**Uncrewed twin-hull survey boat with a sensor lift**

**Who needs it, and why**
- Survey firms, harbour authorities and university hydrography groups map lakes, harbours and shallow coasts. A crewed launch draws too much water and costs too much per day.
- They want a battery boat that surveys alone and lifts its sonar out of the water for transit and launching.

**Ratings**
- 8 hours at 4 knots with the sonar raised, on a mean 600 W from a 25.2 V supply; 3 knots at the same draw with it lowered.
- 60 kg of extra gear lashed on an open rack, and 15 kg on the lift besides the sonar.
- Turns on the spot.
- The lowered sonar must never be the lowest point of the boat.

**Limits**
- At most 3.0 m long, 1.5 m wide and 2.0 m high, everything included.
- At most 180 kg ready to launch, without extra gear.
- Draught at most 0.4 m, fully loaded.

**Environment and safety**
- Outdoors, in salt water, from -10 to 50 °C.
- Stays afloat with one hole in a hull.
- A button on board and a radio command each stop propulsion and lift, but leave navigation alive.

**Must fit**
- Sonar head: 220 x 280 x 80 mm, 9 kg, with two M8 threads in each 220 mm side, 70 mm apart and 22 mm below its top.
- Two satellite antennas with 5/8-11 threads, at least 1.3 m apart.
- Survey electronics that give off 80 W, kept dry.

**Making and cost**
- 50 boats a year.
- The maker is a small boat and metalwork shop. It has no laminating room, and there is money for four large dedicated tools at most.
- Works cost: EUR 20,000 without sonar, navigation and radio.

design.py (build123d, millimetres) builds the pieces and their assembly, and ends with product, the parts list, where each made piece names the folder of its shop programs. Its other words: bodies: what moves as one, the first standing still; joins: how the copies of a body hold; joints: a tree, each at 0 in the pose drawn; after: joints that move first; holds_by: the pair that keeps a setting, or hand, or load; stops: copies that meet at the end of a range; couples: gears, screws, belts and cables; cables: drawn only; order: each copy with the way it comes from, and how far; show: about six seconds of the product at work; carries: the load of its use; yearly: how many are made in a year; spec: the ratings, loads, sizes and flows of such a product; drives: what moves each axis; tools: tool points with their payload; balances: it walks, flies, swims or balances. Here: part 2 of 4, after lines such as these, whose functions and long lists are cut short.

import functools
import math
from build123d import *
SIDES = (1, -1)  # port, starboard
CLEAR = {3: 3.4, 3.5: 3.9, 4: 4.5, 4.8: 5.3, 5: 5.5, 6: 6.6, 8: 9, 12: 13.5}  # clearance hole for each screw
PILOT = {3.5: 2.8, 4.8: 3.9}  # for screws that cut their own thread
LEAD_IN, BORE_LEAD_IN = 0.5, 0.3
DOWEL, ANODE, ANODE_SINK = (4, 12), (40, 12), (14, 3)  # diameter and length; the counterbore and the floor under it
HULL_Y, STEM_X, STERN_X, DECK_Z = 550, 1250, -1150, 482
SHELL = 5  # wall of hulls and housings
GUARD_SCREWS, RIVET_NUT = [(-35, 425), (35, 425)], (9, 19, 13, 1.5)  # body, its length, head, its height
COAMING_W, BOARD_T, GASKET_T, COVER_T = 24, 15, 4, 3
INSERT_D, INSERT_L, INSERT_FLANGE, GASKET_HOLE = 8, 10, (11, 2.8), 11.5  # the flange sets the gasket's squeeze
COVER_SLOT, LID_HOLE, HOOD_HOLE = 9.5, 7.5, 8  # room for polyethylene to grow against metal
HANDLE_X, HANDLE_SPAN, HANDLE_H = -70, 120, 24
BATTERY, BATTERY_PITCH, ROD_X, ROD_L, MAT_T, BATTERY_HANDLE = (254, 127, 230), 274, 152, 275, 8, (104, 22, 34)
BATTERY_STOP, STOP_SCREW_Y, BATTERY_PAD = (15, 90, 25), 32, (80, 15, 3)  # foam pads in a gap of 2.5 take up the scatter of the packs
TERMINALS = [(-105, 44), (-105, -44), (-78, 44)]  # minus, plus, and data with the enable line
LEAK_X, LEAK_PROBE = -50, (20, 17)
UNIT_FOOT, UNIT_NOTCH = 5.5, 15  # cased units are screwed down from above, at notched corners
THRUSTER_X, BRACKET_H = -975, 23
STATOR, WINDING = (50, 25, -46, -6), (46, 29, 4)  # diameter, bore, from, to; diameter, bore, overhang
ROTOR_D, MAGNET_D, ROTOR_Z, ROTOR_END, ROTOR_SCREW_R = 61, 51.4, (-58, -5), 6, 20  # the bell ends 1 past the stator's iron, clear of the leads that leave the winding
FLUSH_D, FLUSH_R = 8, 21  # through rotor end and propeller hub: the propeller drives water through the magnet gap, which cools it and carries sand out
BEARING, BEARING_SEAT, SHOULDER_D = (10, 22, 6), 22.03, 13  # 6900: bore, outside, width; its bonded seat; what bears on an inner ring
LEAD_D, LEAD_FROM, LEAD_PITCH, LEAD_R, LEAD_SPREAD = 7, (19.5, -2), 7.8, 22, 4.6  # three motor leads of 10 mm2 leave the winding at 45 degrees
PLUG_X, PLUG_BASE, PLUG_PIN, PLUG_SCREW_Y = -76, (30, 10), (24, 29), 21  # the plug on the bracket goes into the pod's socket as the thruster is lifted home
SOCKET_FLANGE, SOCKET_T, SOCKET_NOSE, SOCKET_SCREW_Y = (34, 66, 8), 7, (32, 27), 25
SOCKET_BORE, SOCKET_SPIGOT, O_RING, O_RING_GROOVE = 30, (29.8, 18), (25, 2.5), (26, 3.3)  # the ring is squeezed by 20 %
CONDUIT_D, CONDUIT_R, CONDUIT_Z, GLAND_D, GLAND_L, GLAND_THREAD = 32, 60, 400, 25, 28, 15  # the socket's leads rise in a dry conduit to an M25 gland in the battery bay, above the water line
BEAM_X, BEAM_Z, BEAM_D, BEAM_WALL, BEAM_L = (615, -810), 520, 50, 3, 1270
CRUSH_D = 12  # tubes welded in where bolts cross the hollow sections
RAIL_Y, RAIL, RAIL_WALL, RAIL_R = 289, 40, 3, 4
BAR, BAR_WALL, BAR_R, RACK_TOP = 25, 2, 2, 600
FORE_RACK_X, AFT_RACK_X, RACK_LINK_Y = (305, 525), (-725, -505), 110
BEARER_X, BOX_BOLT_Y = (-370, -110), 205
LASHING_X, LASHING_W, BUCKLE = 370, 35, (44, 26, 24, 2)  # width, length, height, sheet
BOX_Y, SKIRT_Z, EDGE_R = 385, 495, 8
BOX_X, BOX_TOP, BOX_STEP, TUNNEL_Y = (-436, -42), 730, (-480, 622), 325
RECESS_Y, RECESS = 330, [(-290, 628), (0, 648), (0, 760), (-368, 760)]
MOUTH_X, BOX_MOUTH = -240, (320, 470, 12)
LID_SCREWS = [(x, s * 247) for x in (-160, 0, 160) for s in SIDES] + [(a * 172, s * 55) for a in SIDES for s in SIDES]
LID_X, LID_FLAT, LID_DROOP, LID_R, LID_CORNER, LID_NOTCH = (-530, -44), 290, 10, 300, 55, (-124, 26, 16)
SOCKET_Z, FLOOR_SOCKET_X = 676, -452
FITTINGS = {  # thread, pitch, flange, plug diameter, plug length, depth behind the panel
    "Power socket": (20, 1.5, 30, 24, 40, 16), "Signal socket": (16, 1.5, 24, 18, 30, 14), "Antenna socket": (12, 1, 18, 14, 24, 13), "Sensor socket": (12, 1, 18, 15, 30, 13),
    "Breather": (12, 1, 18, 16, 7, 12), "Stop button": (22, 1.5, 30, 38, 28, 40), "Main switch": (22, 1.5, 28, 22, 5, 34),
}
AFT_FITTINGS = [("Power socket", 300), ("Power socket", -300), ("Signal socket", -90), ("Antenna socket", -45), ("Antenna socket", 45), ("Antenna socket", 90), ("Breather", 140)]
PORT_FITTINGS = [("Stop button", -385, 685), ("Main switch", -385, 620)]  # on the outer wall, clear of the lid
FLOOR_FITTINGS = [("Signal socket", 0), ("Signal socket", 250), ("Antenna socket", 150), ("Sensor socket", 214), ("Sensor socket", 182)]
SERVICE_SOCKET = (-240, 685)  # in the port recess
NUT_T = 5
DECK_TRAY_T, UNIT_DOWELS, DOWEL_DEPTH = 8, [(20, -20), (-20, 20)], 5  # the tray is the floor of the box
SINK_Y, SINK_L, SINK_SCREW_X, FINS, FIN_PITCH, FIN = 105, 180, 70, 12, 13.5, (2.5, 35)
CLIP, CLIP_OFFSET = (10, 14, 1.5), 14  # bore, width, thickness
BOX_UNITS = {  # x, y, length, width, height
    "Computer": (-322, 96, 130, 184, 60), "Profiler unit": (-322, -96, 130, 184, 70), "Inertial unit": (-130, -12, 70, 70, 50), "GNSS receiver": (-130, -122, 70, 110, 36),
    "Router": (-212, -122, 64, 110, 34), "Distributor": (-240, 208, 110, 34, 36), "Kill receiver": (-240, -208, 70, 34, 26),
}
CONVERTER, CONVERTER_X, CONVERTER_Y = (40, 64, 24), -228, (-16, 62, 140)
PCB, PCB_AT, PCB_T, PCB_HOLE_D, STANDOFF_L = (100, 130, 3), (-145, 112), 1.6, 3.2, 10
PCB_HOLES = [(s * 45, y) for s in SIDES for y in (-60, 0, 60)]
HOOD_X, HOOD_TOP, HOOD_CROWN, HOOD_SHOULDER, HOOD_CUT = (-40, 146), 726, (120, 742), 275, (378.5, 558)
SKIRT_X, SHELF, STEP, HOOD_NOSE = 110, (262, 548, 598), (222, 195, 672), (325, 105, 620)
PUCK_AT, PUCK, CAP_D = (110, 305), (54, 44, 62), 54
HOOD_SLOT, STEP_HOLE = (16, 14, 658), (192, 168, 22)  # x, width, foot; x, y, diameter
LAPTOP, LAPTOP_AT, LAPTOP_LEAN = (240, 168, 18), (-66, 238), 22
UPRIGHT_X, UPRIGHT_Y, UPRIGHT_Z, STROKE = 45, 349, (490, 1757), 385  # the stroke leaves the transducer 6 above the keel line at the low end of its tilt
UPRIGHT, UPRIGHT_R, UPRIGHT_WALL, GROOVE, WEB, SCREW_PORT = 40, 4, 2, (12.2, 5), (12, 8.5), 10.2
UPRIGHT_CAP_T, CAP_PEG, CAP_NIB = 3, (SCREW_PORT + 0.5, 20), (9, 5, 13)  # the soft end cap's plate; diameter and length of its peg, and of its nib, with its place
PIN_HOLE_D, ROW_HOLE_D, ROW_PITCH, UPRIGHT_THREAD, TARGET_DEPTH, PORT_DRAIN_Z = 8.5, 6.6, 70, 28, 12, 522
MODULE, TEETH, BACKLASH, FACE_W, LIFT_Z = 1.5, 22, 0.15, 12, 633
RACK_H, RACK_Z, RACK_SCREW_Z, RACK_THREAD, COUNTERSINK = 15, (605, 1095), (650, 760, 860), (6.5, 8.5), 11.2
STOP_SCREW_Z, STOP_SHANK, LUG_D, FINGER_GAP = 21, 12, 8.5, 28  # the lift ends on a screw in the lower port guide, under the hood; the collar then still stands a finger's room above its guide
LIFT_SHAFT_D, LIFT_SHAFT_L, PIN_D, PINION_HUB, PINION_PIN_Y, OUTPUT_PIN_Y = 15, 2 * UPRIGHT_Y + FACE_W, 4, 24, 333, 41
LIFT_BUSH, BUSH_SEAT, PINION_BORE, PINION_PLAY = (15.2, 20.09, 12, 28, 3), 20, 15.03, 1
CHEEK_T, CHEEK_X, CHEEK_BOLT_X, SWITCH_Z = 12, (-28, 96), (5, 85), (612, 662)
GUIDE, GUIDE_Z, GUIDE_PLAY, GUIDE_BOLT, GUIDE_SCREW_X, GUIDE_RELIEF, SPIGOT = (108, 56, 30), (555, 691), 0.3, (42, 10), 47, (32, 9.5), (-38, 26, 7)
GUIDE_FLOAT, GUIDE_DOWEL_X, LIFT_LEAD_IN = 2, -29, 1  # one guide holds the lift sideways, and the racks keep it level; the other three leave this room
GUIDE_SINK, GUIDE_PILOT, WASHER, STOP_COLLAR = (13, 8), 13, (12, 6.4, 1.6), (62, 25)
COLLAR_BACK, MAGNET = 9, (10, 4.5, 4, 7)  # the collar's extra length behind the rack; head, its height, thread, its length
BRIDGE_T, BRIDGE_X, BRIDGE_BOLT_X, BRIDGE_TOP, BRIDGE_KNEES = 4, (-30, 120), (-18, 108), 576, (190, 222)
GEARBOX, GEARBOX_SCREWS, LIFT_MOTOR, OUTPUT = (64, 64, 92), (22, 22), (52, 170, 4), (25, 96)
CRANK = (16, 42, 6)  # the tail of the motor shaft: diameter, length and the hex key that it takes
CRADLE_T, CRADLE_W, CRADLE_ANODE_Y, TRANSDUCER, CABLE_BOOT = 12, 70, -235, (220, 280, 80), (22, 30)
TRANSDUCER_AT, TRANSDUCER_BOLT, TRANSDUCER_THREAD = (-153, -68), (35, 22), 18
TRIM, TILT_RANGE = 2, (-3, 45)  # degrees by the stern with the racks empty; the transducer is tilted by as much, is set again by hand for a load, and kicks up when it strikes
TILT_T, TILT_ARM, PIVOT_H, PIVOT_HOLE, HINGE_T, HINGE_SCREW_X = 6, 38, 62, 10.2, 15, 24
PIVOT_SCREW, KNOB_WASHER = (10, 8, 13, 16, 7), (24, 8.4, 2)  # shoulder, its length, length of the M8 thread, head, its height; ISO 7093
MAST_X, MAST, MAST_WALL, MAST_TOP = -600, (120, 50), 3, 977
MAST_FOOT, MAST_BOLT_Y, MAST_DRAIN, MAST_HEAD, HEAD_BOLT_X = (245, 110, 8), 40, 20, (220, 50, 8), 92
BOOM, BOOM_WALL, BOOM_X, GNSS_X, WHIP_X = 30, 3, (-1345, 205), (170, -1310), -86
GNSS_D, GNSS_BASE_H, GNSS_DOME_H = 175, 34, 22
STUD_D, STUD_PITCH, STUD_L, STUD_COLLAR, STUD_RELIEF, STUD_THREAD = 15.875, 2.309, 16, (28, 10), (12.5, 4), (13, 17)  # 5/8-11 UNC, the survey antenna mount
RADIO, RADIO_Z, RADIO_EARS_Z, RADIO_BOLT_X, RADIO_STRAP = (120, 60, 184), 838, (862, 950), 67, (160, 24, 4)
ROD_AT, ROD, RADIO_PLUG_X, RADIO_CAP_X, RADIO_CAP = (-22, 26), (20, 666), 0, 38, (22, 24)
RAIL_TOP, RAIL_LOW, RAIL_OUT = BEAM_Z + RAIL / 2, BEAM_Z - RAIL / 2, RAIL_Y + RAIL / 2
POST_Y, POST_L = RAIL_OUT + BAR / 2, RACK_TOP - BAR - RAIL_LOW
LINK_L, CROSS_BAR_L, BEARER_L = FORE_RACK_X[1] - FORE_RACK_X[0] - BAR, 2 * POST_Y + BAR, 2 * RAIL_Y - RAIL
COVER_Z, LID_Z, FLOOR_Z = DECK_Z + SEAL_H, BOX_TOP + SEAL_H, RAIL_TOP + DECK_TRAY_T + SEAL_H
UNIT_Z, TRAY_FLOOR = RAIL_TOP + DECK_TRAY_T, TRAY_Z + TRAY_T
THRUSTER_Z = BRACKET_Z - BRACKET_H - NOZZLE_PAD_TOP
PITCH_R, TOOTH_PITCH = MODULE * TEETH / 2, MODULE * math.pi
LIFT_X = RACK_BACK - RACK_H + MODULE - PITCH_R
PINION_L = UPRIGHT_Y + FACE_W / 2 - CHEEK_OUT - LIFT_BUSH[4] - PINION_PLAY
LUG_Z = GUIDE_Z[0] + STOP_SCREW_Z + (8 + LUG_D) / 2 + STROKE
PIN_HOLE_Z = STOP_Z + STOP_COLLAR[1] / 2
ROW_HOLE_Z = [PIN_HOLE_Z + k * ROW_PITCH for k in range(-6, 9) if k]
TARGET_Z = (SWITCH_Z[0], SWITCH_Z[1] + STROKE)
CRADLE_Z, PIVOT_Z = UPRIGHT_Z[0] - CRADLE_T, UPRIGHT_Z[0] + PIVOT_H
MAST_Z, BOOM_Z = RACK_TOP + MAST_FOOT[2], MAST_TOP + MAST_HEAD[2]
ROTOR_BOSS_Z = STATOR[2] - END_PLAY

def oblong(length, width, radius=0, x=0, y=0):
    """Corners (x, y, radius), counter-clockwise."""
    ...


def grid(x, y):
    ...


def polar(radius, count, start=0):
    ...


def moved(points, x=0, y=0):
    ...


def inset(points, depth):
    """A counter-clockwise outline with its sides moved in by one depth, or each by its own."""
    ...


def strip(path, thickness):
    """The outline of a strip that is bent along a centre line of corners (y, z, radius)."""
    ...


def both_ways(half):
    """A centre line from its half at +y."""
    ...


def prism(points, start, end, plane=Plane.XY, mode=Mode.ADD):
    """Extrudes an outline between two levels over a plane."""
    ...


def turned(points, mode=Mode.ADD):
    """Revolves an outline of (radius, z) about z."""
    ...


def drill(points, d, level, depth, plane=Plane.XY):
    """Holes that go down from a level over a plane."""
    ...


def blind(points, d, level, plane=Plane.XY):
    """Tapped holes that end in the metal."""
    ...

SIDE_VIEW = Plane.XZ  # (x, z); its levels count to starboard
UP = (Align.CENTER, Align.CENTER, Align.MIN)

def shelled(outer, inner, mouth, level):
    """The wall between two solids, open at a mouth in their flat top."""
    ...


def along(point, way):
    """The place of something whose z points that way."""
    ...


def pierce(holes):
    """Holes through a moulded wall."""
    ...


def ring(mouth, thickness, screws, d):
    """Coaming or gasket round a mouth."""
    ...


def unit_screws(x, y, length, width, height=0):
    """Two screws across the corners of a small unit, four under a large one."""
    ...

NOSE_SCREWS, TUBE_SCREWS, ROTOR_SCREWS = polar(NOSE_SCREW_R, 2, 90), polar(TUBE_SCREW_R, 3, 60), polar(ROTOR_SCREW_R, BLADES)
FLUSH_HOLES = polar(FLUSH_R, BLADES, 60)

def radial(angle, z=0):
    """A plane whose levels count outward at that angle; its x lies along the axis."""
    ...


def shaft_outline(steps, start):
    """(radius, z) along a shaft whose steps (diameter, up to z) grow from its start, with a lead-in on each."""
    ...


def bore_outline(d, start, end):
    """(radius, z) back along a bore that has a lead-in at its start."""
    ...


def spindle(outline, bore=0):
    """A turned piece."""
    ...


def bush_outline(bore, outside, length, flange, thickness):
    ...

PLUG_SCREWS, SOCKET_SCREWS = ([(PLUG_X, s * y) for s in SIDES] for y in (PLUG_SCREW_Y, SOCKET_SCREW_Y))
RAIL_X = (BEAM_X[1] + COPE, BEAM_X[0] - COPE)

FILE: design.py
def make_rail():
    """Coped to the beams at both ends."""
    with BuildPart() as rail:
        prism(oblong(RAIL, RAIL, RAIL_R), *RAIL_X, Plane.YZ)
        prism(inset(oblong(RAIL, RAIL, RAIL_R), RAIL_WALL), *RAIL_X, Plane.YZ, Mode.SUBTRACT)
        drill([(x, 0) for x in BEAM_X], BEAM_D, RAIL, 2 * RAIL, SIDE_VIEW)
        drill([(x, 0) for x in CHEEK_BOLT_X], CRUSH_D, RAIL, 2 * RAIL, SIDE_VIEW)
        drill([(x, 0) for x in BRIDGE_BOLT_X], CRUSH_D, RAIL, 2 * RAIL)
    return rail.part


def bar(length, holes=()):
    """Square tube along z about its middle, with cross holes along y."""
    with BuildPart() as piece:
        prism(oblong(BAR, BAR, BAR_R), -length / 2, length / 2)
        prism(oblong(BAR - 2 * BAR_WALL, BAR - 2 * BAR_WALL), -length / 2, length / 2, mode=Mode.SUBTRACT)
        if holes:
            drill([(0, z) for z in holes], CRUSH_D, BAR, 2 * BAR, SIDE_VIEW)
    return piece.part


def crush_tube(length):
    with BuildPart() as piece:
        Cylinder(CRUSH_D / 2, length, align=UP)
        drill([(0, 0)], CLEAR[8], length, length)
    return piece.part


def make_rail_crush_tube():
    return crush_tube(RAIL)


def make_rack_crush_tube():
    return crush_tube(BAR)


def make_boom_crush_tube():
    return crush_tube(BOOM)


def make_bearer():
    """The hole in its underside vents it for welding, and in the aft one takes the cable clip's screw."""
    with BuildPart() as bearer:
        add(bar(BEARER_L, (-BOX_BOLT_Y, BOX_BOLT_Y)))
        drill([(0, CLIP_OFFSET)], PILOT[4.8], 0, BAR, SIDE_VIEW)
    return bearer.part


def make_rack_bar():
    return bar(CROSS_BAR_L)


def make_mast_bar():
    return bar(CROSS_BAR_L, (-MAST_BOLT_Y, MAST_BOLT_Y))


def make_rack_link():
    return bar(LINK_L)


def make_rack_post():
    return bar(POST_L)


# ================================================================ Equipment box

BOX_BOLTS = [(x, s * BOX_BOLT_Y) for x in BEARER_X for s in SIDES]
BOX_FITTINGS = [  # name, where, outward
    *((name, (BOX_X[0], y, SOCKET_Z), (-1, 0, 0)) for name, y in AFT_FITTINGS),
    *((name, (x, BOX_Y, z), (0, 1, 0)) for name, x, z in PORT_FITTINGS),
    *((name, (FLOOR_SOCKET_X, y, FLOOR_Z), (0, 0, -1)) for name, y in FLOOR_FITTINGS),
    ("Signal socket", (SERVICE_SOCKET[0], RECESS_Y, SERVICE_SOCKET[1]), (0, 1, 0)),
]
BOX_HOLES = [(at, way, FITTINGS[name][0] + 0.5) for name, at, way in BOX_FITTINGS]


@functools.cache
def box_form():
    (aft, fore), (step_x, step_z) = BOX_X, BOX_STEP
    with BuildPart() as form:
        prism([(step_x, SKIRT_Z), (fore, SKIRT_Z), (fore, BOX_TOP), (aft, BOX_TOP), (aft, step_z), (step_x, step_z)], -BOX_Y, BOX_Y, SIDE_VIEW)
        prism(oblong(2 * BOX_Y, 2 * TUNNEL_Y, 0, MOUTH_X), SKIRT_Z, FLOOR_Z, mode=Mode.SUBTRACT)
        for s in SIDES:
            prism(RECESS, s * RECESS_Y, s * (BOX_Y + 1), SIDE_VIEW, Mode.SUBTRACT)
        fillet(form.edges(), EDGE_R)
    return form.part


def room(form):
    """What a rotomoulded skin encloses."""
    return form.solid().offset_3d([], -SHELL)


def make_equipment_box():
    """The lid closes its upper mouth, the electronics tray its lower one."""
    with BuildPart() as box:
        add(shelled(box_form(), room(box_form()), oblong(*BOX_MOUTH, MOUTH_X), BOX_TOP))
        prism(oblong(*BOX_MOUTH, MOUTH_X), FLOOR_Z - 1, FLOOR_Z + SHELL + 1, mode=Mode.SUBTRACT)
        pierce(BOX_HOLES)
    return box.part


def make_box_coaming():
    return ring(BOX_MOUTH, BOARD_T, LID_SCREWS, INSERT_D)


def make_box_gasket():
    return ring(BOX_MOUTH, GASKET_T, LID_SCREWS, GASKET_HOLE)


LID_PATH = both_ways([(LID_FLAT, COVER_T / 2, LID_R), (BOX_Y, COVER_T / 2 - (BOX_Y - LID_FLAT) * math.tan(math.radians(LID_DROOP)))])


def lid_outline(half):
    """In the flat, with that half width; the fore corners clear the uprights."""
    (aft, fore), (notch_x, width, depth) = LID_X, LID_NOTCH
    notch = [(notch_x + a * width / 2, half - b * depth, 4) for a, b in ((1, 0), (1, 1), (-1, 1), (-1, 0))]
    side = [(fore, half - LID_CORNER, 10), (fore - LID_CORNER, half, 10), *notch, (aft, half, 20)]
    return side + [(x, -y, r) for x, y, r in reversed(side)]


def make_lid():
    """Flat over the gasket, with a wing rolled down to each side."""
    (aft, fore), droop = LID_X, math.radians(LID_DROOP)
    with BuildPart() as lid:
        prism(strip(LID_PATH, COVER_T), *LID_X, Plane.YZ)
        for s in SIDES:
            wing = Plane(origin=(0, s * BOX_Y, LID_PATH[0][1]), x_dir=(1, 0, 0), z_dir=(0, math.sin(droop), s * math.cos(droop)))
            prism([(aft, -64), (aft - 5, -64), (aft - 5, 5), (fore + 5, 5), (fore + 5, -64), (fore, -64), *lid_outline(0)[:7]], -COVER_T, COVER_T, wing, Mode.SUBTRACT)
        drill(moved(LID_SCREWS, MOUTH_X), LID_HOLE, COVER_T, COVER_T)
    return lid.part


BOX_UNIT_SCREWS = [p for unit in [*BOX_UNITS.values(), *((CONVERTER_X, y, *CONVERTER) for y in CONVERTER_Y)] for p in unit_screws(*unit)]
STANDOFFS = moved(PCB_HOLES, *PCB_AT)
DECK_TRAY, INERTIAL_DOWELS = inset(oblong(*BOX_MOUTH, MOUTH_X), -COAMING_W), moved(UNIT_DOWELS, *BOX_UNITS["Inertial unit"][:2])
SINK_HOLES = grid(SINK_SCREW_X, 4 * FIN_PITCH)
SINK_SCREWS = [p for s in SIDES for p in moved(SINK_HOLES, MOUTH_X, s * SINK_Y)]
DECK_TRAY_HOLES = [(BOX_BOLTS, CLEAR[8]), (moved(LID_SCREWS, MOUTH_X), LID_HOLE)]


def make_electronics_tray():
    """Bolted to the frame metal on metal: the datum of the inertial unit, and the way out for the heat of all units. Its threads are blind"""
    with BuildPart() as tray:
        prism(DECK_TRAY, 0, DECK_TRAY_T)
        for points, d in DECK_TRAY_HOLES:
            drill(points, d, DECK_TRAY_T, DECK_TRAY_T)
        blind(BOX_UNIT_SCREWS + STANDOFFS, 3, DECK_TRAY_T)
        blind(SINK_SCREWS, 3, 0, Plane(origin=(0, 0, 0), x_dir=(1, 0, 0), z_dir=(0, 0, -1)))
        drill(INERTIAL_DOWELS, DOWEL[0], DECK_TRAY_T, DOWEL_DEPTH)
    return tray.part


def sink_section():
    """(y, z): a base, and fins that hang from it."""
    (thickness, height), half = FIN, ((FINS - 1) * FIN_PITCH + FIN[0]) / 2
    root, tip = -UNIT_FOOT, -UNIT_FOOT - height
    fins = [p for y in (k * FIN_PITCH - half for k in range(FINS)) for p in ((y, root, 1.5), (y, tip, 1), (y + thickness, tip, 1), (y + thickness, root, 1.5))]
    return fins[1:-1] + [(half, 0, 0.5), (-half, 0, 0.5)]


def make_heat_sink():
    """On paste under the tray, in the shade and the wind between the hulls"""
    with BuildPart() as sink:
        prism(sink_section(), -SINK_L / 2, SINK_L / 2, Plane.YZ)
        drill(SINK_HOLES, CLEAR[3], 0, UNIT_FOOT)
    return sink.part


def make_control_board():
    with BuildPart() as board:
        prism(oblong(*PCB), 0, PCB_T)
        drill(PCB_HOLES, PCB_HOLE_D, PCB_T, PCB_T)
    return board.part


# ================================================================ Sensor lift

GUIDE_OUTLINE = oblong(*GUIDE[:2], 4)
SPIGOT_OUTLINE = oblong(SPIGOT[1] - SPIGOT[0], 2 * SPIGOT[1], 6, (SPIGOT[0] + SPIGOT[1]) / 2)
HOOD_WINDOWS = [moved(inset(SPIGOT_OUTLINE, -2), UPRIGHT_X, s * UPRIGHT_Y) for s in SIDES]
HOOD_SLOTS = [oblong(HOOD_SLOT[1], 36, 6.5, HOOD_SLOT[0], s * (BOX_Y - EDGE_R)) for s in SIDES]
CRANK_AT = (HOOD_NOSE[0], 0, LIFT_Z + LIFT_MOTOR[2])
HOOD_SCREWS = [(UPRIGHT_X + a * GUIDE_SCREW_X, s * UPRIGHT_Y) for s in SIDES for a in SIDES]
HOOD_HOLES = [*(((x, y, HOOD_TOP), (0, 0, 1), HOOD_HOLE) for x, y in HOOD_SCREWS), *(((PUCK_AT[0], s * PUCK_AT[1], HOOD_TOP), (0, 0, 1), 12.5) for s in SIDES),
              *(((LIFT_X, s * BOX_Y, LIFT_Z), (0, s, 0), 25) for s in SIDES), *(((STEP_HOLE[0], s * STEP_HOLE[1], STEP[2]), (0, 0, 1), STEP_HOLE[2]) for s in SIDES), (CRANK_AT, (1, 0, 0), 12.5)]


@functools.cache
def hood_form():
    """Cambered cross piece, shelf, step and nose."""
    (aft, fore), (shelf_x, shelf_low, shelf_top), (step_x, step_y, step_top), (nose_x, nose_y, nose_low) = HOOD_X, SHELF, STEP, HOOD_NOSE
    with BuildPart() as form:
        prism(both_ways([HOOD_CROWN, (HOOD_SHOULDER, HOOD_TOP), (BOX_Y, HOOD_TOP), (BOX_Y, SKIRT_Z)]), aft, fore, Plane.YZ)
        prism([(SKIRT_X, SKIRT_Z), (fore, SKIRT_Z), (fore, shelf_low), (SKIRT_X, shelf_low)], -BOX_Y, BOX_Y, SIDE_VIEW, Mode.SUBTRACT)
        prism([(fore, shelf_low), (shelf_x, shelf_low), (shelf_x, shelf_top), (fore, shelf_top)], -BOX_Y, BOX_Y, SIDE_VIEW)
        prism([(fore, shelf_top), (step_x, shelf_top), (step_x, step_top), (fore, step_top)], -step_y, step_y, SIDE_VIEW)
        prism([(step_x, shelf_top), (shelf_x, shelf_top), (shelf_x, nose_low), (nose_x, nose_low), (nose_x, step_top), (step_x, step_top)], -nose_y, nose_y, SIDE_VIEW)
        fillet(form.edges(), EDGE_R)
    return form.part


def make_lift_hood():
    """Open underneath, so that spray drains. With the uprights wound out upward, it lifts 180 and comes off forward under the antenna bar."""
    with BuildPart() as hood:
        add(hood_form())
        add(room(hood_form()), mode=Mode.SUBTRACT)
        prism(HOOD_OPENING, SKIRT_Z - 1, HOOD_CUT[1], mode=Mode.SUBTRACT)
        for window in HOOD_WINDOWS:
            prism(window, HOOD_TOP - SHELL - 1, HOOD_TOP + 1, mode=Mode.SUBTRACT)
        for slot in HOOD_SLOTS:
            prism(slot, HOOD_SLOT[2], HOOD_TOP + 1, mode=Mode.SUBTRACT)
        pierce(HOOD_HOLES)
    return hood.part


HOOD_OPENING = oblong(SHELF[0] - 12 - HOOD_X[0] + 14, 2 * HOOD_CUT[0], 11, (SHELF[0] - 12 + HOOD_X[0] - 14) / 2)
CHEEK_OUTLINE = [(CHEEK_X[0], RAIL_LOW, 6), (CHEEK_X[1] + 6, RAIL_LOW, 6), (CHEEK_X[1] + 6, LIFT_Z, 40), (CHEEK_X[1], GUIDE_Z[1], 40), (CHEEK_X[1], GUIDE_Z[1] + 24, 6), (CHEEK_X[0] + 20, GUIDE_Z[1] + 24, 6), (CHEEK_X[0], LIFT_Z + 24, 40)]
GUIDE_BOLTS = [(UPRIGHT_X + s * GUIDE_BOLT[0], z + GUIDE_BOLT[1]) for z in GUIDE_Z for s in SIDES]
GUIDE_DOWELS = [(UPRIGHT_X + GUIDE_DOWEL_X, z + GUIDE_BOLT[1]) for z in GUIDE_Z]


def make_lift_cheek():
    """Its lower edge is set flush with the underside of the rail; a dowel for each guide keeps the rack at its distance from the pinion."""
    with BuildPart() as cheek:
        prism(CHEEK_OUTLINE, 0, CHEEK_T)
        drill([(x, BEAM_Z) for x in CHEEK_BOLT_X], CLEAR[8], CHEEK_T, CHEEK_T)
        drill(GUIDE_BOLTS, 6, CHEEK_T, CHEEK_T)
        drill(GUIDE_DOWELS, DOWEL[0], CHEEK_T, CHEEK_T)
        drill([(UPRIGHT_X, z) for z in SWITCH_Z], 12, CHEEK_T, CHEEK_T)  # M12 x 1, for the limit switches
        drill([(LIFT_X, LIFT_Z)], BUSH_SEAT, CHEEK_T, CHEEK_T)
    return cheek.part


def guide_bore(side_play=GUIDE_PLAY):
    """The upright's section with play, and a way for its rack."""
    half, wide, r, (back, side) = UPRIGHT / 2 + GUIDE_PLAY, UPRIGHT / 2 + side_play, UPRIGHT_R + GUIDE_PLAY, GUIDE_RELIEF
    return [(half, -wide, r), (half, wide, r), (-half, wide, r), (-half, side, 2), (-back, side, r), (-back, -side, r), (-half, -side, 2), (-half, -wide, r)]


def guide(side_play, stop=False):
    width, height = GUIDE[1:]
    bolts = [(s * GUIDE_BOLT[0], GUIDE_BOLT[1]) for s in SIDES]
    with BuildPart() as block:
        prism(GUIDE_OUTLINE, 0, height)
        prism(SPIGOT_OUTLINE, height, height + SPIGOT[2])
        prism(guide_bore(side_play), 0, height + SPIGOT[2], mode=Mode.SUBTRACT)
        chamfer(block.faces().sort_by(Axis.Z)[-1].inner_wires()[0].edges(), LIFT_LEAD_IN)
        drill(bolts, CLEAR[6], width / 2, width, SIDE_VIEW)
        for level in (width / 2, GUIDE_SINK[1] - width / 2):
            drill(bolts, GUIDE_SINK[0], level, GUIDE_SINK[1], SIDE_VIEW)
            drill([(GUIDE_DOWEL_X, GUIDE_BOLT[1])], DOWEL[0], level, GUIDE_SINK[1], SIDE_VIEW)
        if stop:
            drill([(0, STOP_SCREW_Z)], 8, GUIDE[0] / 2, GUIDE[0] / 2, Plane.YZ)
            drill([(0, STOP_SCREW_Z)], CLEAR[8], GUIDE[0] / 2, STOP_SHANK, Plane.YZ)
        else:
            drill([(s * GUIDE_SCREW_X, 0) for s in SIDES], PILOT[4.8], height, GUIDE_PILOT)
    return block.part


def make_guide():
    """The tip of its stop screw stands in the upright's forward groove, where the head of the uppermost rack screw comes down on it."""
    return guide(GUIDE_PLAY, stop=True)


def make_wide_guide():
    return guide(GUIDE_FLOAT)


def upright_section():
    """Outline and four voids of the extrusion: a groove in each face, and a screw port in a cross of webs."""
    half, (width, depth), wall, (web, root) = UPRIGHT / 2, GROOVE, UPRIGHT_WALL, WEB
    face = [(half, -width / 2, 0.5), (half - depth, -width / 2), (half - depth, width / 2), (half, width / 2, 0.5), (half, half, UPRIGHT_R)]
    side = [(root, web / 2, 1), (half - depth - wall, web / 2, 1), (half - depth - wall, width / 2 + wall, 1), (half - wall, width / 2 + wall, 1)]
    void = side + [(half - wall, half - wall, UPRIGHT_R - wall)] + [(y, x, r) for x, y, r in reversed(side)]
    quarters = lambda points: [[((x, -y, -x, y)[k], (y, x, -y, -x)[k], *r) for x, y, *r in points] for k in range(4)]
    return sum(quarters(face), []), quarters(void)

def make_upright():
    outline, voids = upright_section()
    with BuildPart() as upright:
        prism(outline, *UPRIGHT_Z)
        for void in voids:
            prism(void, *UPRIGHT_Z, mode=Mode.SUBTRACT)
        drill([(0, 0)], SCREW_PORT, UPRIGHT_Z[1], UPRIGHT_Z[1] - UPRIGHT_Z[0])
        drill([(0, 0)], 12, UPRIGHT_Z[0] + UPRIGHT_THREAD, UPRIGHT_THREAD)
        for d, levels in ((PIN_HOLE_D, [PIN_HOLE_Z]), (ROW_HOLE_D, ROW_HOLE_Z)):
            drill([(0, z) for z in levels], d, UPRIGHT, 2 * UPRIGHT, SIDE_VIEW)
            with Locations([along((0, s * (UPRIGHT / 2 - GROOVE[1]), z), (0, -s, 0)) for s in SIDES for z in levels]):
                Cone(d / 2 + BORE_LEAD_IN, 0, d / 2 + BORE_LEAD_IN, align=UP, mode=Mode.SUBTRACT)
        drill([(0, z) for z in (PORT_DRAIN_Z, *RACK_SCREW_Z, LUG_Z)], CLEAR[5], UPRIGHT, 2 * UPRIGHT, Plane.YZ)  # the lowest drains the screw port over the cradle's bolt
        with Locations([along((UPRIGHT / 2 - GROOVE[1], 0, z), (-1, 0, 0)) for z in RACK_SCREW_Z]):
            Cone(COUNTERSINK / 2, 0, COUNTERSINK / 2, align=UP, mode=Mode.SUBTRACT)
        drill([(0, z) for z in TARGET_Z], MAGNET[2], UPRIGHT / 2 - GROOVE[1], TARGET_DEPTH, SIDE_VIEW)
    return upright.part


RACK_GAPS = [LIFT_Z + k * TOOTH_PITCH for k in range(-5, 98)]


def make_gear_rack():
    """Its back is at x = 0, its teeth point aft."""
    lean = math.tan(math.radians(20))
    line, half = MODULE - RACK_H, (TOOTH_PITCH + BACKLASH) / 4
    gap = [(-RACK_H, -half - MODULE * lean), (line + 1.25 * MODULE, 1.25 * MODULE * lean - half), (line + 1.25 * MODULE, half - 1.25 * MODULE * lean), (-RACK_H, half + MODULE * lean)]
    with BuildPart() as rack:
        prism([(0, RACK_Z[1]), (0, RACK_Z[0]), (-RACK_H, RACK_Z[0]), *((x, z + dz) for z in RACK_GAPS for x, dz in gap), (-RACK_H, RACK_Z[1])], -FACE_W / 2, FACE_W / 2, SIDE_VIEW)
        drill([(0, z) for z in (*RACK_SCREW_Z, LUG_Z)], 5, 0, RACK_THREAD[0], Plane.YZ)
        drill([(0, z) for z in (*RACK_SCREW_Z, LUG_Z)], 4.2, 0, RACK_THREAD[1], Plane.YZ)
    return rack.part


PINION_BLANK = shaft_outline([(PINION_HUB, FACE_W), (2 * (PITCH_R + MODULE), 0)], PINION_L)
PINION_PIN_Z = UPRIGHT_Y + FACE_W / 2 - PINION_PIN_Y


def make_pinion():
    """Involute teeth of 20 degrees, one of them on +x."""
    pressure = math.radians(20)
    base, root, tip = PITCH_R * math.cos(pressure), PITCH_R - 1.25 * MODULE, PITCH_R + MODULE
    involute = lambda r: math.tan(math.acos(min(base / r, 1))) - math.acos(min(base / r, 1))
    half = lambda r: (TOOTH_PITCH - BACKLASH) / 4 / PITCH_R + involute(PITCH_R) - involute(r)
    at = lambda r, a: (r * math.cos(a), r * math.sin(a))
    radii, step = [root, base, *(base + (tip - base) * k / 4 for k in range(1, 5))], 2 * math.pi / TEETH
    with BuildPart() as pinion:
        with BuildSketch():
            with BuildLine():
                for a in (k * step for k in range(TEETH)):
                    rising, falling = ([at(r, a + s * half(r)) for r in radii] for s in (-1, 1))
                    for flank in (rising, falling):
                        Line(*flank[:2])
                        Spline(*flank[1:])
                    ThreePointArc(rising[-1], at(tip, a), falling[-1])
                    ThreePointArc(falling[0], at(root, a + step / 2), at(root, a + step - half(root)))
            make_face()
        extrude(amount=PINION_L)
        turned([*PINION_BLANK[:4], (tip + 1, FACE_W - LEAD_IN - 1), (tip + 1, PINION_L)], Mode.SUBTRACT)
        turned([(0, 0), *bore_outline(PINION_BORE, PINION_L, 0), (0, PINION_L)], Mode.SUBTRACT)
        drill([(0, PINION_PIN_Z)], PIN_D, PINION_HUB, 2 * PINION_HUB, Plane.YZ)
    return pinion.part


SHAFT_PINS = (PINION_PIN_Y, -PINION_PIN_Y, OUTPUT_PIN_Y)


def make_lift_shaft():
    """Its ends lie flush with the pinions."""
    with BuildPart() as shaft:
        Cylinder(LIFT_SHAFT_D / 2, LIFT_SHAFT_L)
        chamfer(shaft.edges().filter_by(GeomType.CIRCLE), LIFT_LEAD_IN)
        drill([(0, z) for z in SHAFT_PINS], PIN_D, LIFT_SHAFT_D, 2 * LIFT_SHAFT_D, Plane.YZ)
    return shaft.part


def make_lift_bush():
    with BuildPart() as bush:
        spindle(bush_outline(*LIFT_BUSH), LIFT_BUSH[0])
    return bush.part


BRIDGE_PATH = both_ways([(BRIDGE_KNEES[0], BRIDGE_TOP - BRIDGE_T / 2, 7), (BRIDGE_KNEES[1], RAIL_TOP + BRIDGE_T / 2, 7), (RAIL_OUT - 4, RAIL_TOP + BRIDGE_T / 2)])
BRIDGE_BOLTS = [(x, s * RAIL_Y) for s in SIDES for x in BRIDGE_BOLT_X]
GEARBOX_BOLTS = moved(grid(*GEARBOX_SCREWS), LIFT_X)


def make_motor_bridge():
    with BuildPart() as bridge:
        prism(strip(BRIDGE_PATH, BRIDGE_T), *BRIDGE_X, Plane.YZ)
        drill(BRIDGE_BOLTS, CLEAR[8], RAIL_TOP + BRIDGE_T, BRIDGE_T)
        drill(GEARBOX_BOLTS, CLEAR[6], BRIDGE_TOP, BRIDGE_T)
    return bridge.part


CRADLE_OUTLINE = oblong(CRADLE_W, 2 * UPRIGHT_Y + UPRIGHT + 8, 10)
HINGE_SCREWS = grid(HINGE_SCREW_X, (TRANSDUCER[1] - HINGE_T) / 2)
TRANSDUCER_BOLTS = [(TRANSDUCER_AT[0] + s * TRANSDUCER_BOLT[0], TRANSDUCER_AT[1] - TRANSDUCER_BOLT[1]) for s in SIDES]
HINGE_OUTLINE = [(CRADLE_W / 2, -PIVOT_H), (CRADLE_W / 2, -TILT_ARM, 10), (12, 14, 10), (-12, 14, 10), (-CRADLE_W / 2, -TILT_ARM, 10), (-CRADLE_W / 2, -PIVOT_H)]  # (x, z) from the pivot, as the next
TILT_OUTLINE = [(-203, -104, 8), (-100, -104, 20), (-44, -52, 10), (24, -52, 20), (56, -20, 10), (0, 17, 14), (-120, -66, 20), (-203, -66, 8)]


def make_cradle():
    with BuildPart() as cradle:
        prism(CRADLE_OUTLINE, 0, CRADLE_T)
        drill([(0, s * UPRIGHT_Y) for s in SIDES], CLEAR[12], CRADLE_T, CRADLE_T)
        drill(HINGE_SCREWS, CLEAR[6], CRADLE_T, CRADLE_T)
        drill([(0, CRADLE_ANODE_Y)], 6, CRADLE_T, CRADLE_T)
    return cradle.part


def make_hinge_post():
    """Stands on the cradle, and takes pivot screw and knob."""
    with BuildPart() as post:
        prism(HINGE_OUTLINE, 0, HINGE_T)
        drill([(0, 0), (0, -TILT_ARM)], 8, HINGE_T, HINGE_T)
        blind([(s * HINGE_SCREW_X, HINGE_T / 2) for s in SIDES], 6, PIVOT_H, SIDE_VIEW)
    return post.part


def tilt_slot():
    """An arc about the pivot, whose ends meet the knob's screw at the ends of the range."""
    low, high = (math.radians(a) for a in TILT_RANGE)
    place = lambda radius, a, on=0: (radius * math.sin(a) + on * math.cos(a), on * math.sin(a) - radius * math.cos(a))
    outer, inner = ([(*place(r, low, -4), 4), (*place(r / math.cos((high - low) / 2), (low + high) / 2), r), (*place(r, high, 4), 4)] for r in (TILT_ARM + s * CLEAR[8] / 2 for s in SIDES))
    return outer + inner[::-1]


def make_tilt_bracket():
    """A knob clamps each to its post. Hand tight, the two slip at about 80 N m, which is 550 N on the transducer's nose: it swings up behind the cradle, and the uprights, which bear 2.8 kN, stay straight."""
    with BuildPart() as bracket:
        prism(TILT_OUTLINE, 0, TILT_T)
        prism(tilt_slot(), 0, TILT_T, mode=Mode.SUBTRACT)
        drill([(0, 0)], PIVOT_HOLE, TILT_T, TILT_T)
        drill(TRANSDUCER_BOLTS, CLEAR[8], TILT_T, TILT_T)
    return bracket.part


STOP_OUTLINE = oblong(STOP_COLLAR[0] + COLLAR_BACK, STOP_COLLAR[0], 10, -COLLAR_BACK / 2)


def make_stop_collar():
    """Catches the lift if it runs past its stop screw, and touches nothing in use. Its knob screw passes only this one of the upright's holes."""
    size, height = STOP_COLLAR
    with BuildPart() as collar:
        prism(STOP_OUTLINE, 0, height)
        prism(guide_bore(), 0, height, mode=Mode.SUBTRACT)
        drill([(0, height / 2)], 8, size / 2, size / 2, SIDE_VIEW)
        drill([(0, height / 2)], PIN_HOLE_D, 0, size / 2, SIDE_VIEW)
    return collar.part


# ================================================================ Mast

MAST_BOLTS = [(x, s * MAST_BOLT_Y) for x in AFT_RACK_X for s in SIDES]
HEAD_BOLTS = [(MAST_X + s * HEAD_BOLT_X, 0) for s in SIDES]
BOOM_BOLTS = HEAD_BOLTS + [(x, 0) for x in GNSS_X]
FOOT_OUTLINE, HEAD_OUTLINE, STRAP_OUTLINE = oblong(*MAST_FOOT[:2], 10, sum(AFT_RACK_X) / 2), oblong(*MAST_HEAD[:2], 10, MAST_X), oblong(*RADIO_STRAP[:2], 6)
GNSS_STUD = shaft_outline([(STUD_D, 0), (STUD_COLLAR[0], -STUD_COLLAR[1])], STUD_L)


def make_mast():
    with BuildPart() as mast:
        prism(oblong(*MAST, RAIL_R), 0, MAST_TOP - MAST_Z)
        prism(inset(oblong(*MAST, RAIL_R), MAST_WALL), 0, MAST_TOP - MAST_Z, mode=Mode.SUBTRACT)
    return mast.part


def make_mast_foot():
    with BuildPart() as foot:
        prism(FOOT_OUTLINE, 0, MAST_FOOT[2])
        drill(MAST_BOLTS, CLEAR[8], MAST_FOOT[2], MAST_FOOT[2])
        drill([(MAST_X, 0)], MAST_DRAIN, MAST_FOOT[2], MAST_FOOT[2])
    return foot.part


def make_mast_head():
    with BuildPart() as head:
        prism(HEAD_OUTLINE, 0, MAST_HEAD[2])
        drill(HEAD_BOLTS, CLEAR[8], MAST_HEAD[2], MAST_HEAD[2])
    return head.part


def make_antenna_bar():
    with BuildPart() as boom:
        prism(oblong(BOOM, BOOM, BAR_R), *BOOM_X, Plane.YZ)
        prism(inset(oblong(BOOM, BOOM), BOOM_WALL), *BOOM_X, Plane.YZ, Mode.SUBTRACT)
        drill(BOOM_BOLTS, CRUSH_D, BOOM, 2 * BOOM)
        drill([(WHIP_X, 0)], CLEAR[6], BOOM, 2 * BOOM)
    return boom.part


def make_gnss_stud():
    with BuildPart() as stud:
        spindle(GNSS_STUD)
        turned(oblong(4, STUD_RELIEF[1], 0, STUD_RELIEF[0] / 2 + 2, STUD_RELIEF[1] / 2), Mode.SUBTRACT)
        for d, depth in zip((8, 6.8), STUD_THREAD):
            drill([(0, 0)], d, depth - STUD_COLLAR[1], depth)
    return stud.part


def make_radio_strap():
    with BuildPart() as strap:
        prism(STRAP_OUTLINE, 0, RADIO_STRAP[2])
        drill([(s * RADIO_BOLT_X, 0) for s in SIDES], CLEAR[6], RADIO_STRAP[2], RADIO_STRAP[2])
    return strap.part


# ================================================================ Bought parts

def hexagon(across_flats, start, end, mode=Mode.ADD):
    prism(polar(across_flats / math.sqrt(3), 6), start, end, mode=mode)


def make_screw(kind, d, length):
    """The head bears on z = 0, the shank points down."""
    key = {3: 2, 4: 2.5, 5: 3, 6: 4, 8: 6, 12: 10}.get(d, 0.6 * d)
    with BuildPart() as screw:
        tip = [(0, -length), (0.1 * d, -length), (d / 2, 0.8 * d - length)] if kind == "TAPPING" else [(0, -length), (0.4 * d, -length), (d / 2, 0.1 * d - length)]
        if kind in ("ISO4026", "ROD"):
            head, height = [(d / 2, 0)], 0
        elif kind == "ISO4762":
            across, height = {5: LUG_D, 6: 10, 8: 13, 12: 18}[d], d
            head = [(d / 2, 0), (across / 2, 0), (across / 2, height, 0.1 * d)]
        elif kind == "ISO10642":
            head, height = [(d / 2, (d - COUNTERSINK) / 2), (COUNTERSINK / 2, 0)], 0
        else:
            across, height = {"ISO7380": ({6: 10.5}.get(d, 1.9 * d), 0.55 * d), "ISO7045": (5.6, 2.4), "TAPPING": (1.9 * d, 0.83 * d)}[kind]
            head = [(d / 2, 0), (across / 2, 0), (across / 2, 0.2 * height), (0.3 * across, height, 0.3 * d)]
        turned(tip + head + [(0, height)])
        if kind != "ROD":
            hexagon({("ISO4026", 4): 2, ("ISO4762", 5): 4}.get((kind, d), key), height - 0.4 * d, height, Mode.SUBTRACT)
    return screw.part


def make_lock_nut():
    with BuildPart() as nut:
        hexagon(13, 0, 6.8)
        turned([(0, 6.8), (6.1, 6.8), (5.2, 9.2), (0, 9.2)])
        drill([(0, 0)], 8, 10, 10)
    return nut.part


def make_panel_nut(d):
    with BuildPart() as nut:
        hexagon(d + 5 + (d in (16, 20)), 0, NUT_T)
        drill([(0, 0)], d, NUT_T, NUT_T)
    return nut.part


def make_wing_nut():
    with BuildPart() as nut:
        turned([(0, 0), (6, 0), (4.8, 7.8), (0, 7.8)])
        prism(both_ways([(4.8, 2.2), (11.4, 7.2), (15, 13.8), (10.2, 15.6), (4.2, 7.2)]), -1.2, 1.2, SIDE_VIEW)
        drill([(0, 0)], 6, 16, 16)
    return nut.part


def make_round(*steps, bore=0):
    """A bought piece of plain steps (diameter, from, to)."""
    with BuildPart() as piece:
        for d, start, end in steps:
            with Locations((0, 0, start)):
                Cylinder(d / 2, end - start, align=UP)
        if bore:
            drill([(0, 0)], bore, 1000, 2000)
    return piece.part


def make_rivet_nut(d, body, length, head, height):
    """Closed at its inner end; the bulge that setting raises behind the wall is left out"""
    with BuildPart() as nut:
        turned([(0, -length), (body / 2, -length), (body / 2, 0), (head / 2, 0), (head / 2, height), (0, height)])
        drill([(0, 0)], d, height, length)
    return nut.part


def make_anode():
    (d, height), (sink, floor) = ANODE, ANODE_SINK
    with BuildPart() as anode:
        turned([(CLEAR[6] / 2, 0), (d / 2, 0), (d / 2, height, 8), (sink / 2, height), (sink / 2, floor), (CLEAR[6] / 2, floor)])
    return anode.part


def make_dowel():
    with BuildPart() as dowel:
        Cylinder(DOWEL[0] / 2, DOWEL[1], align=UP)
        chamfer(dowel.edges().filter_by(GeomType.CIRCLE), 0.4)
    return dowel.part


def make_standoff():
    with BuildPart() as standoff:
        hexagon(5.5, 0, STANDOFF_L)
        turned([(0, -4.5), (1.5, -4.5), (1.5, 0), (0, 0)])
        drill([(0, 0)], 3, STANDOFF_L, 7)
    return standoff.part


def make_cable_clip():
    """A P-clip on z = 0, with its eye along x."""
    bore, width, thickness = CLIP
    with BuildPart() as clip:
        prism(oblong(width, CLIP_OFFSET + width / 2, 2, 0, CLIP_OFFSET / 2 + width / 4), -thickness, 0)
        with Locations(Plane.YZ.location * Pos(0, -bore / 2 - thickness - 0.5)):
            Cylinder(bore / 2 + thickness, width)
            Cylinder(bore / 2, width, mode=Mode.SUBTRACT)
        drill([(0, CLIP_OFFSET)], CLEAR[4.8], 0, thickness)
    return clip.part


def make_radio_cap():
    d, length = RADIO_CAP
    with BuildPart() as cap:
        turned([(8, 0), (d / 2, 0), (d / 2, length, 5), (0, length), (0, 12), (8, 12)])
    return cap.part


def make_target_magnet():
    head, height, d, length = MAGNET
    with BuildPart() as magnet:
        turned([(0, -length), (d / 2, -length), (d / 2, 0), (head / 2, 0), (head / 2, height), (0, height)])
        prism(oblong(head, 1.2), height - 1, height, mode=Mode.SUBTRACT)
    return magnet.part


def make_fitting(name):
    """A panel fitting, with its plug where it takes one; the panel's outer face is z = 0."""
    d, pitch, flange, plug, length, depth = FITTINGS[name]
    neck = [(d / 2, 4), (d / 2, 18), (plug / 2, 18)] if plug > flange else [(plug / 2, 4)]
    with BuildPart() as fitting:
        turned([(0, -depth), (d / 2, -depth), (d / 2, 0), (flange / 2, 0), (flange / 2, 4), *neck, (plug / 2, 4 + length, 3), (0, 4 + length)])
    return fitting.part


def make_gland():
    """Its insert seals each of the thruster's leads in a hole of its own."""
    with BuildPart() as gland:
        hexagon(30, 0, 5)
        hexagon(30, 9, GLAND_L - 6)
        turned([(0, -GLAND_THREAD), (GLAND_D / 2, -GLAND_THREAD), (GLAND_D / 2, GLAND_L, 3), (0, GLAND_L)])
        drill(polar(LEAD_SPREAD, 3), LEAD_D + 0.2, GLAND_L, GLAND_L + GLAND_THREAD)
    return gland.part


def make_thruster_socket():
    """Its flange lies on z = 0, its spigot points up and its mouth down."""
    (spigot, length), (root, width), (nose, depth), mouth_r = SOCKET_SPIGOT, O_RING_GROOVE, SOCKET_NOSE, PLUG_PIN[0] / 2 + 0.2
    with BuildPart() as socket:
        prism(oblong(*SOCKET_FLANGE), -SOCKET_T, 0)
        turned([(0, -SOCKET_T), (mouth_r, -SOCKET_T), (mouth_r, 2 - depth), (mouth_r + 2, -depth), (nose / 2, -depth), (nose / 2, 0), (spigot / 2, 0), (spigot / 2, length - 1), (spigot / 2 - 1, length), (0, length)])
        turned(oblong(4, width, 0, root / 2 + 2, length / 2), Mode.SUBTRACT)
        drill(moved(SOCKET_SCREWS, -PLUG_X), CLEAR[6], 0, SOCKET_T)
    return socket.part


def make_o_ring():
    with BuildPart() as seal:
        Torus(sum(O_RING) / 2, O_RING[1] / 2)
    return seal.part


def make_thruster_plug():
    (size, height), (d, top) = PLUG_BASE, PLUG_PIN
    with BuildPart() as plug:
        prism(oblong(14, 2 * PLUG_SCREW_Y + 14, 6), 0, UNIT_FOOT)
        prism(oblong(size, size, 3), 0, height)
        turned([(0, height), (d / 2, height), (d / 2, top, 2), (0, top)])
        drill(moved(PLUG_SCREWS, -PLUG_X), CLEAR[4], UNIT_FOOT, UNIT_FOOT)
    return plug.part


def make_end_cap(size, wall):
    with BuildPart() as cap:
        prism(oblong(size, size, BAR_R), 0, 3)
        prism(oblong(size - 2 * wall, size - 2 * wall), -10, 0)
        prism(oblong(size - 4 - 2 * wall, size - 4 - 2 * wall, 1), -10, 0, mode=Mode.SUBTRACT)
    return cap.part


def make_upright_cap():
    """Flush over the sawn end. Its peg grips in the screw port, and a nib in one void keeps it square."""
    d, length, place = CAP_NIB
    with BuildPart() as cap:
        prism(oblong(UPRIGHT, UPRIGHT, UPRIGHT_R), 0, UPRIGHT_CAP_T)
        chamfer(cap.faces().sort_by(Axis.Z)[-1].edges(), LIFT_LEAD_IN)
        spindle(shaft_outline([(CAP_PEG[0], 0)], -CAP_PEG[1]))
        with Locations((place, place, -length)):
            Cylinder(d / 2, length, align=UP)
    return cap.part


def make_unit(length, width, height, screw=3, finned=False, dowelled=False):
    """A cased unit on its base, with a row of sockets along its top."""
    with BuildPart() as unit:
        prism(oblong(length, width, 4), 0, height)
        prism(oblong(length - 8, 14, 2) if length > width else oblong(14, width - 8, 2), height, height + 6)
        if finned:
            for x in (s * (16 + 9 * k) for s in SIDES for k in range(5)):
                prism(oblong(5, width, 0, x), height - 10, height, mode=Mode.SUBTRACT)
        for x, y in unit_screws(0, 0, length, width):
            prism(oblong(2 * UNIT_NOTCH, 2 * UNIT_NOTCH, 5, math.copysign(length / 2, x), math.copysign(width / 2, y)), UNIT_FOOT, height + 6, mode=Mode.SUBTRACT)
        drill(unit_screws(0, 0, length, width), CLEAR[screw], UNIT_FOOT, UNIT_FOOT)
        if dowelled:  # a hole places it, and a slot that points at the hole clocks it
            drill(UNIT_DOWELS[:1], DOWEL[0], 8, 8)
            prism(oblong(1.5 * DOWEL[0], DOWEL[0], DOWEL[0] / 2), 0, 8, Plane(origin=UNIT_DOWELS[1], x_dir=Vector(UNIT_DOWELS[0]) - Vector(UNIT_DOWELS[1])), Mode.SUBTRACT)
    return unit.part


def make_battery():
    span, width, height = BATTERY_HANDLE
    with BuildPart() as battery:
        prism(oblong(*BATTERY[:2], 8), 0, BATTERY[2])
        prism(strip(both_ways([(span / 2, BATTERY[2] + height, 12), (span / 2, BATTERY[2])]), 6), -width / 2, width / 2, Plane.YZ)
        with Locations([(x, y, BATTERY[2]) for x, y in TERMINALS]):
            Cylinder(10, 10, align=UP)
    return battery.part


def make_battery_pad():
    with BuildPart() as pad:
        Box(*BATTERY_PAD, align=UP)
    return pad.part


def make_leak_probe():
    size, height = LEAK_PROBE
    with BuildPart() as probe:
        prism(oblong(size, size, 3), -height, 0)
        drill([(0, 0)], 4, 0, 11)
    return probe.part


def make_handle():
    with BuildPart() as handle:
        prism(strip(both_ways([(HANDLE_SPAN / 2, HANDLE_H - 3.5, 12), (HANDLE_SPAN / 2, 10)]), 7), -6, 6, SIDE_VIEW)
        with Locations([(s * HANDLE_SPAN / 2, 0) for s in SIDES]):
            Cylinder(7, 13, align=UP)
        drill([(s * HANDLE_SPAN / 2, 0) for s in SIDES], 6, 11, 11)
    return handle.part


def make_thruster_stator():
    (d, bore, aft, fore), (coil, coil_bore, overhang) = STATOR, WINDING
    with BuildPart() as stator:
        turned([(bore / 2, aft), (coil_bore / 2, aft), (coil_bore / 2, aft - overhang, 2), (coil / 2, aft - overhang, 2), (coil / 2, aft), (d / 2, aft),
                (d / 2, fore), (coil / 2, fore), (coil / 2, fore + overhang, 2), (coil_bore / 2, fore + overhang, 2), (coil_bore / 2, fore), (bore / 2, fore)])
        for k in range(12):
            prism(oblong(fore - aft, 2, 0, (fore + aft) / 2), d / 2 - 1.8, d / 2, radial(30 * k), Mode.SUBTRACT)
    return stator.part


def make_thruster_rotor():
    aft, fore = ROTOR_Z
    with BuildPart() as rotor:
        turned([(5, aft), (ROTOR_D / 2, aft, 1), (ROTOR_D / 2, fore), (MAGNET_D / 2, fore), (MAGNET_D / 2, aft + ROTOR_END), (BEARING[1] / 2, aft + ROTOR_END),
                (BEARING[1] / 2, ROTOR_BOSS_Z - 1.5), (SHOULDER_D / 2, ROTOR_BOSS_Z - 1.5), (SHOULDER_D / 2, ROTOR_BOSS_Z), (5, ROTOR_BOSS_Z)])
        drill(ROTOR_SCREWS, 4, aft + ROTOR_END, ROTOR_END)
        drill(FLUSH_HOLES, FLUSH_D, aft + ROTOR_END, ROTOR_END)
    return rotor.part


def make_gearmotor():
    """Gear box about the output, motor forward of it. Without power, a long hex bit through the hood's nose turns the motor shaft; the worm stays in mesh and holds the lift."""
    (length, width, height), (d, motor_l, rise), (tail, tail_l, key), foot = GEARBOX, LIFT_MOTOR, CRANK, BRIDGE_TOP - LIFT_Z
    axis = Plane(origin=(length / 2, 0, rise), x_dir=(0, 1, 0), z_dir=(1, 0, 0))
    with BuildPart() as gearmotor:
        prism([(-length / 2, foot), (length / 2, foot), (length / 2, foot + height, 4), (-length / 2, foot + height, 26)], -width / 2, width / 2, SIDE_VIEW)
        with Locations(axis):
            Cylinder(d / 2, motor_l, align=UP)
            Cylinder(tail / 2, motor_l + tail_l, align=UP)
        prism(polar(key / math.sqrt(3), 6), motor_l + tail_l - 2 * key, motor_l + tail_l, axis, Mode.SUBTRACT)
        drill([(0, 0)], OUTPUT[0] + 0.2, width, 2 * width, SIDE_VIEW)
        drill(grid(*GEARBOX_SCREWS), 6, foot + 11, 11)
    return gearmotor.part


def make_gearmotor_output():
    with BuildPart() as output:
        Cylinder(OUTPUT[0] / 2, OUTPUT[1])
        drill([(0, 0)], PINION_BORE, OUTPUT[1], 2 * OUTPUT[1])
        drill([(0, OUTPUT_PIN_Y)], PIN_D, OUTPUT[0], 2 * OUTPUT[0], Plane.YZ)
    return output.part


def make_transducer():
    """About the middle of its top; its face looks down, and its cable leaves aft through a moulded boot."""
    (length, width, height), (x, drop) = TRANSDUCER, TRANSDUCER_BOLT
    with BuildPart() as transducer:
        prism(oblong(length, width, 70), -height, 0)
        fillet(transducer.faces().sort_by(Axis.Z)[0].edges(), 12)
        with Locations(along((-length / 2, 0, -drop), (-1, 0, 0))):
            Cone(CABLE_BOOT[0] / 2, CLIP[0] / 2 + 2, CABLE_BOOT[1], align=UP)
        for level in (width / 2, TRANSDUCER_THREAD - width / 2):
            drill([(s * x, -drop) for s in SIDES], 8, level, TRANSDUCER_THREAD, SIDE_VIEW)
    return transducer.part


def make_knob(length):
    with BuildPart() as knob:
        prism([(*p, 3) for pair in zip(polar(20, 5), polar(13, 5, 36)) for p in pair], 14, 26)
        turned([(0, -length), (4, -length), (4, 0), (8, 0), (8, 14), (0, 14)])
    return knob.part


def make_pivot_screw():
    """Its shoulder bears on z = 0."""
    d, length, thread_l, head, height = PIVOT_SCREW
    with BuildPart() as screw:
        turned([(0, -thread_l), (3.2, -thread_l), (4, 0.8 - thread_l), (4, 0), (d / 2, 0), (d / 2, length), (head / 2, length), (head / 2, length + height, 0.8), (0, length + height)])
        hexagon(5, length + height - 4, length + height, Mode.SUBTRACT)
    return screw.part


def make_gnss_base():
    with BuildPart() as base:
        turned([(STUD_D / 2, 0), (24, 0), (26, 12), (GNSS_D / 2, GNSS_BASE_H - 3), (GNSS_D / 2, GNSS_BASE_H), (0, GNSS_BASE_H), (0, STUD_L + 3), (STUD_D / 2, STUD_L + 3)])
        with Locations((0, 36, -4)):
            Cylinder(7, 22, align=UP)  # TNC socket
    return base.part


def make_gnss_radome():
    with BuildPart() as dome:
        with BuildSketch(Plane.XZ):
            Ellipse(GNSS_D / 2, GNSS_DOME_H)
            Rectangle(GNSS_D, GNSS_D, align=Align.MIN, mode=Mode.INTERSECT)
        revolve(axis=Axis.Z)
    return dome.part


def make_radio():
    """Its back is y = 0, with two pairs of ears."""
    length, depth, height = RADIO
    with BuildPart() as radio:
        Box(length, depth, height, align=(Align.CENTER, Align.MAX, Align.MIN))
        fillet(radio.edges().filter_by(lambda e: e.center().Y < -1), 10)
        for z in RADIO_EARS_Z:
            prism(oblong(*RADIO_STRAP[:2], 6, 0, z - RADIO_Z), 0, 13, SIDE_VIEW)
            drill([(s * RADIO_BOLT_X, z - RADIO_Z) for s in SIDES], 6, 13, 13, SIDE_VIEW)
        for z in (height / 4, height * 3 / 4):
            prism(oblong(length - 24, 3, 1, 0, z), depth, depth + 2, SIDE_VIEW)
        with Locations([(x, -depth / 2, height) for x in ROD_AT]):
            Cylinder(STUD_D / 2, 10, align=UP)  # N sockets
        with Locations((RADIO_PLUG_X, -depth / 2, -22)):
            Cylinder(11, 22, align=UP)
        with Locations((RADIO_CAP_X, -depth / 2, -10)):
            Cylinder(8, 10, align=UP)  # spare socket
    return radio.part


def make_radio_antenna():
    d, length = ROD
    with BuildPart() as rod:
        turned([(STUD_D / 2, 0), (d / 2 + 2, 0), (d / 2 + 2, 90), (d / 2, 90), (d / 2, length, 4), (0, length), (0, 12), (STUD_D / 2, 12)])
    return rod.part


def make_whip():
    with BuildPart() as whip:
        turned([(0, -BOOM - 10), (3, -BOOM - 10), (3, 0), (7, 0), (7, 8), (4, 16), (0, 16)])
        with Locations(Location((0, 0, 13), (14, -10, 0))):
            Cylinder(2.5, 125, align=UP)
    return whip.part


def make_puck():
    foot, top, height = PUCK
    with BuildPart() as puck:
        turned([(0, -13), (6, -13), (6, 0), (foot / 2, 0), (top / 2, height, 6), (0, height)])
    return puck.part


def make_laptop():
    """Open, with its hinge along x at y = 0."""
    width, depth, height = LAPTOP
    up = Vector(math.sin(math.radians(LAPTOP_LEAN)), math.cos(math.radians(LAPTOP_LEAN)))
    with BuildPart() as laptop:
        prism(oblong(width, depth, 8, 0, -depth / 2), 0, height)
        prism(oblong(width - 24, 90, 2, 0, -62), height - 1, height, mode=Mode.SUBTRACT)
        screen = Plane(origin=(0, -8, height - 4), x_dir=(1, 0, 0), z_dir=(0, -up.Y, up.X))
        prism(oblong(width - 2, 150, 6, 0, 75), -7, 0, screen)
        prism(oblong(width - 20, 122, 1, 0, 80), -1, 0, screen, Mode.SUBTRACT)
    return laptop.part


def make_lashing_strap():
    """Hooked under the starboard rail and round the port side of the rack, with its spare length rolled up."""
    side, top = POST_Y + BAR / 2 + 1, RACK_TOP + 1
    path = [(-RAIL_Y + 12, RAIL_LOW - 1), (-RAIL_OUT - 2, RAIL_LOW - 1, 4), (-side, RACK_TOP - BAR - 4, 20), (-side, top, 3), (-140, top, 200), (20, top + 36, 150), (115, top + 112, 60),
            (235, top + 66, 100), (305, top, 12), (side, top, 3), (side, RACK_TOP - BAR - 1, 3), (side - BAR + 2, RACK_TOP - BAR - 1)]
    with BuildPart() as strap:
        prism(strip(path, 2), -LASHING_W / 2, LASHING_W / 2, Plane.YZ)
        with Locations(Plane.YZ.location * Pos(RACK_LINK_Y - 8, RACK_TOP + 32)):
            Cylinder(32, LASHING_W)
        prism([(40, top + 52.5), (RACK_LINK_Y - 8, top + 58), (RACK_LINK_Y - 8, top + 60), (43, top + 54.8)], -LASHING_W / 2, LASHING_W / 2, Plane.YZ)
    return strap.part


def make_strap_buckle():
    """A cam between two cheeks, on the webbing."""
    width, length, height, sheet = BUCKLE
    with BuildPart() as buckle:
        prism([(-length / 2, 0), (length / 2, 0), (length / 2, height, 9), (-length / 2, height / 2, 5)], -width / 2, width / 2, Plane.YZ)
        prism(oblong(width - 2 * sheet, 2 * length), sheet, height, mode=Mode.SUBTRACT)
        prism(oblong(12, 12, 5.5, 4, height / 2), sheet - width / 2, width / 2 - sheet, Plane.YZ)
    return buckle.part


# ================================================================ Places

X, Y, Z = Vector(1, 0, 0), Vector(0, 1, 0), Vector(0, 0, 1)
HULLS = [Pos(0, s * HULL_Y, 0) for s in SIDES]
THRUSTERS = [hull * Plane(origin=(THRUSTER_X, 0, THRUSTER_Z), x_dir=Z, z_dir=X).location for hull in HULLS]
ACROSS = Plane(origin=(0, 0, 0), x_dir=X, z_dir=Y).location  # z to port
POSTS = [(x, s * POST_Y) for x in FORE_RACK_X + AFT_RACK_X for s in SIDES]
LINKS = [(sum(FORE_RACK_X) / 2, y) for y in (POST_Y, -POST_Y, RACK_LINK_Y, -RACK_LINK_Y)] + [(sum(AFT_RACK_X) / 2, s * POST_Y) for s in SIDES]
FITTING_NUTS = [(FITTINGS[name][0], Vector(at) - Vector(way) * SHELL, -Vector(way)) for name, at, way in BOX_FITTINGS]
GUIDE_SEATS = [along((x, s * (UPRIGHT_Y + GUIDE[1] / 2 - GUIDE_SINK[1]), z), Y * s) for s in SIDES for x, z in GUIDE_BOLTS]
GUARD_SEATS = [hull * along((STERN_X, y, z), -X) for hull in HULLS for y, z in GUARD_SCREWS]

BOARD_Z, COAMING_Z = UNIT_Z + STANDOFF_L, DECK_Z + BOARD_T
HINGE = Pos(UPRIGHT_X, 0, PIVOT_Z)
PIVOT = HINGE * Rot(0, TRIM, 0)
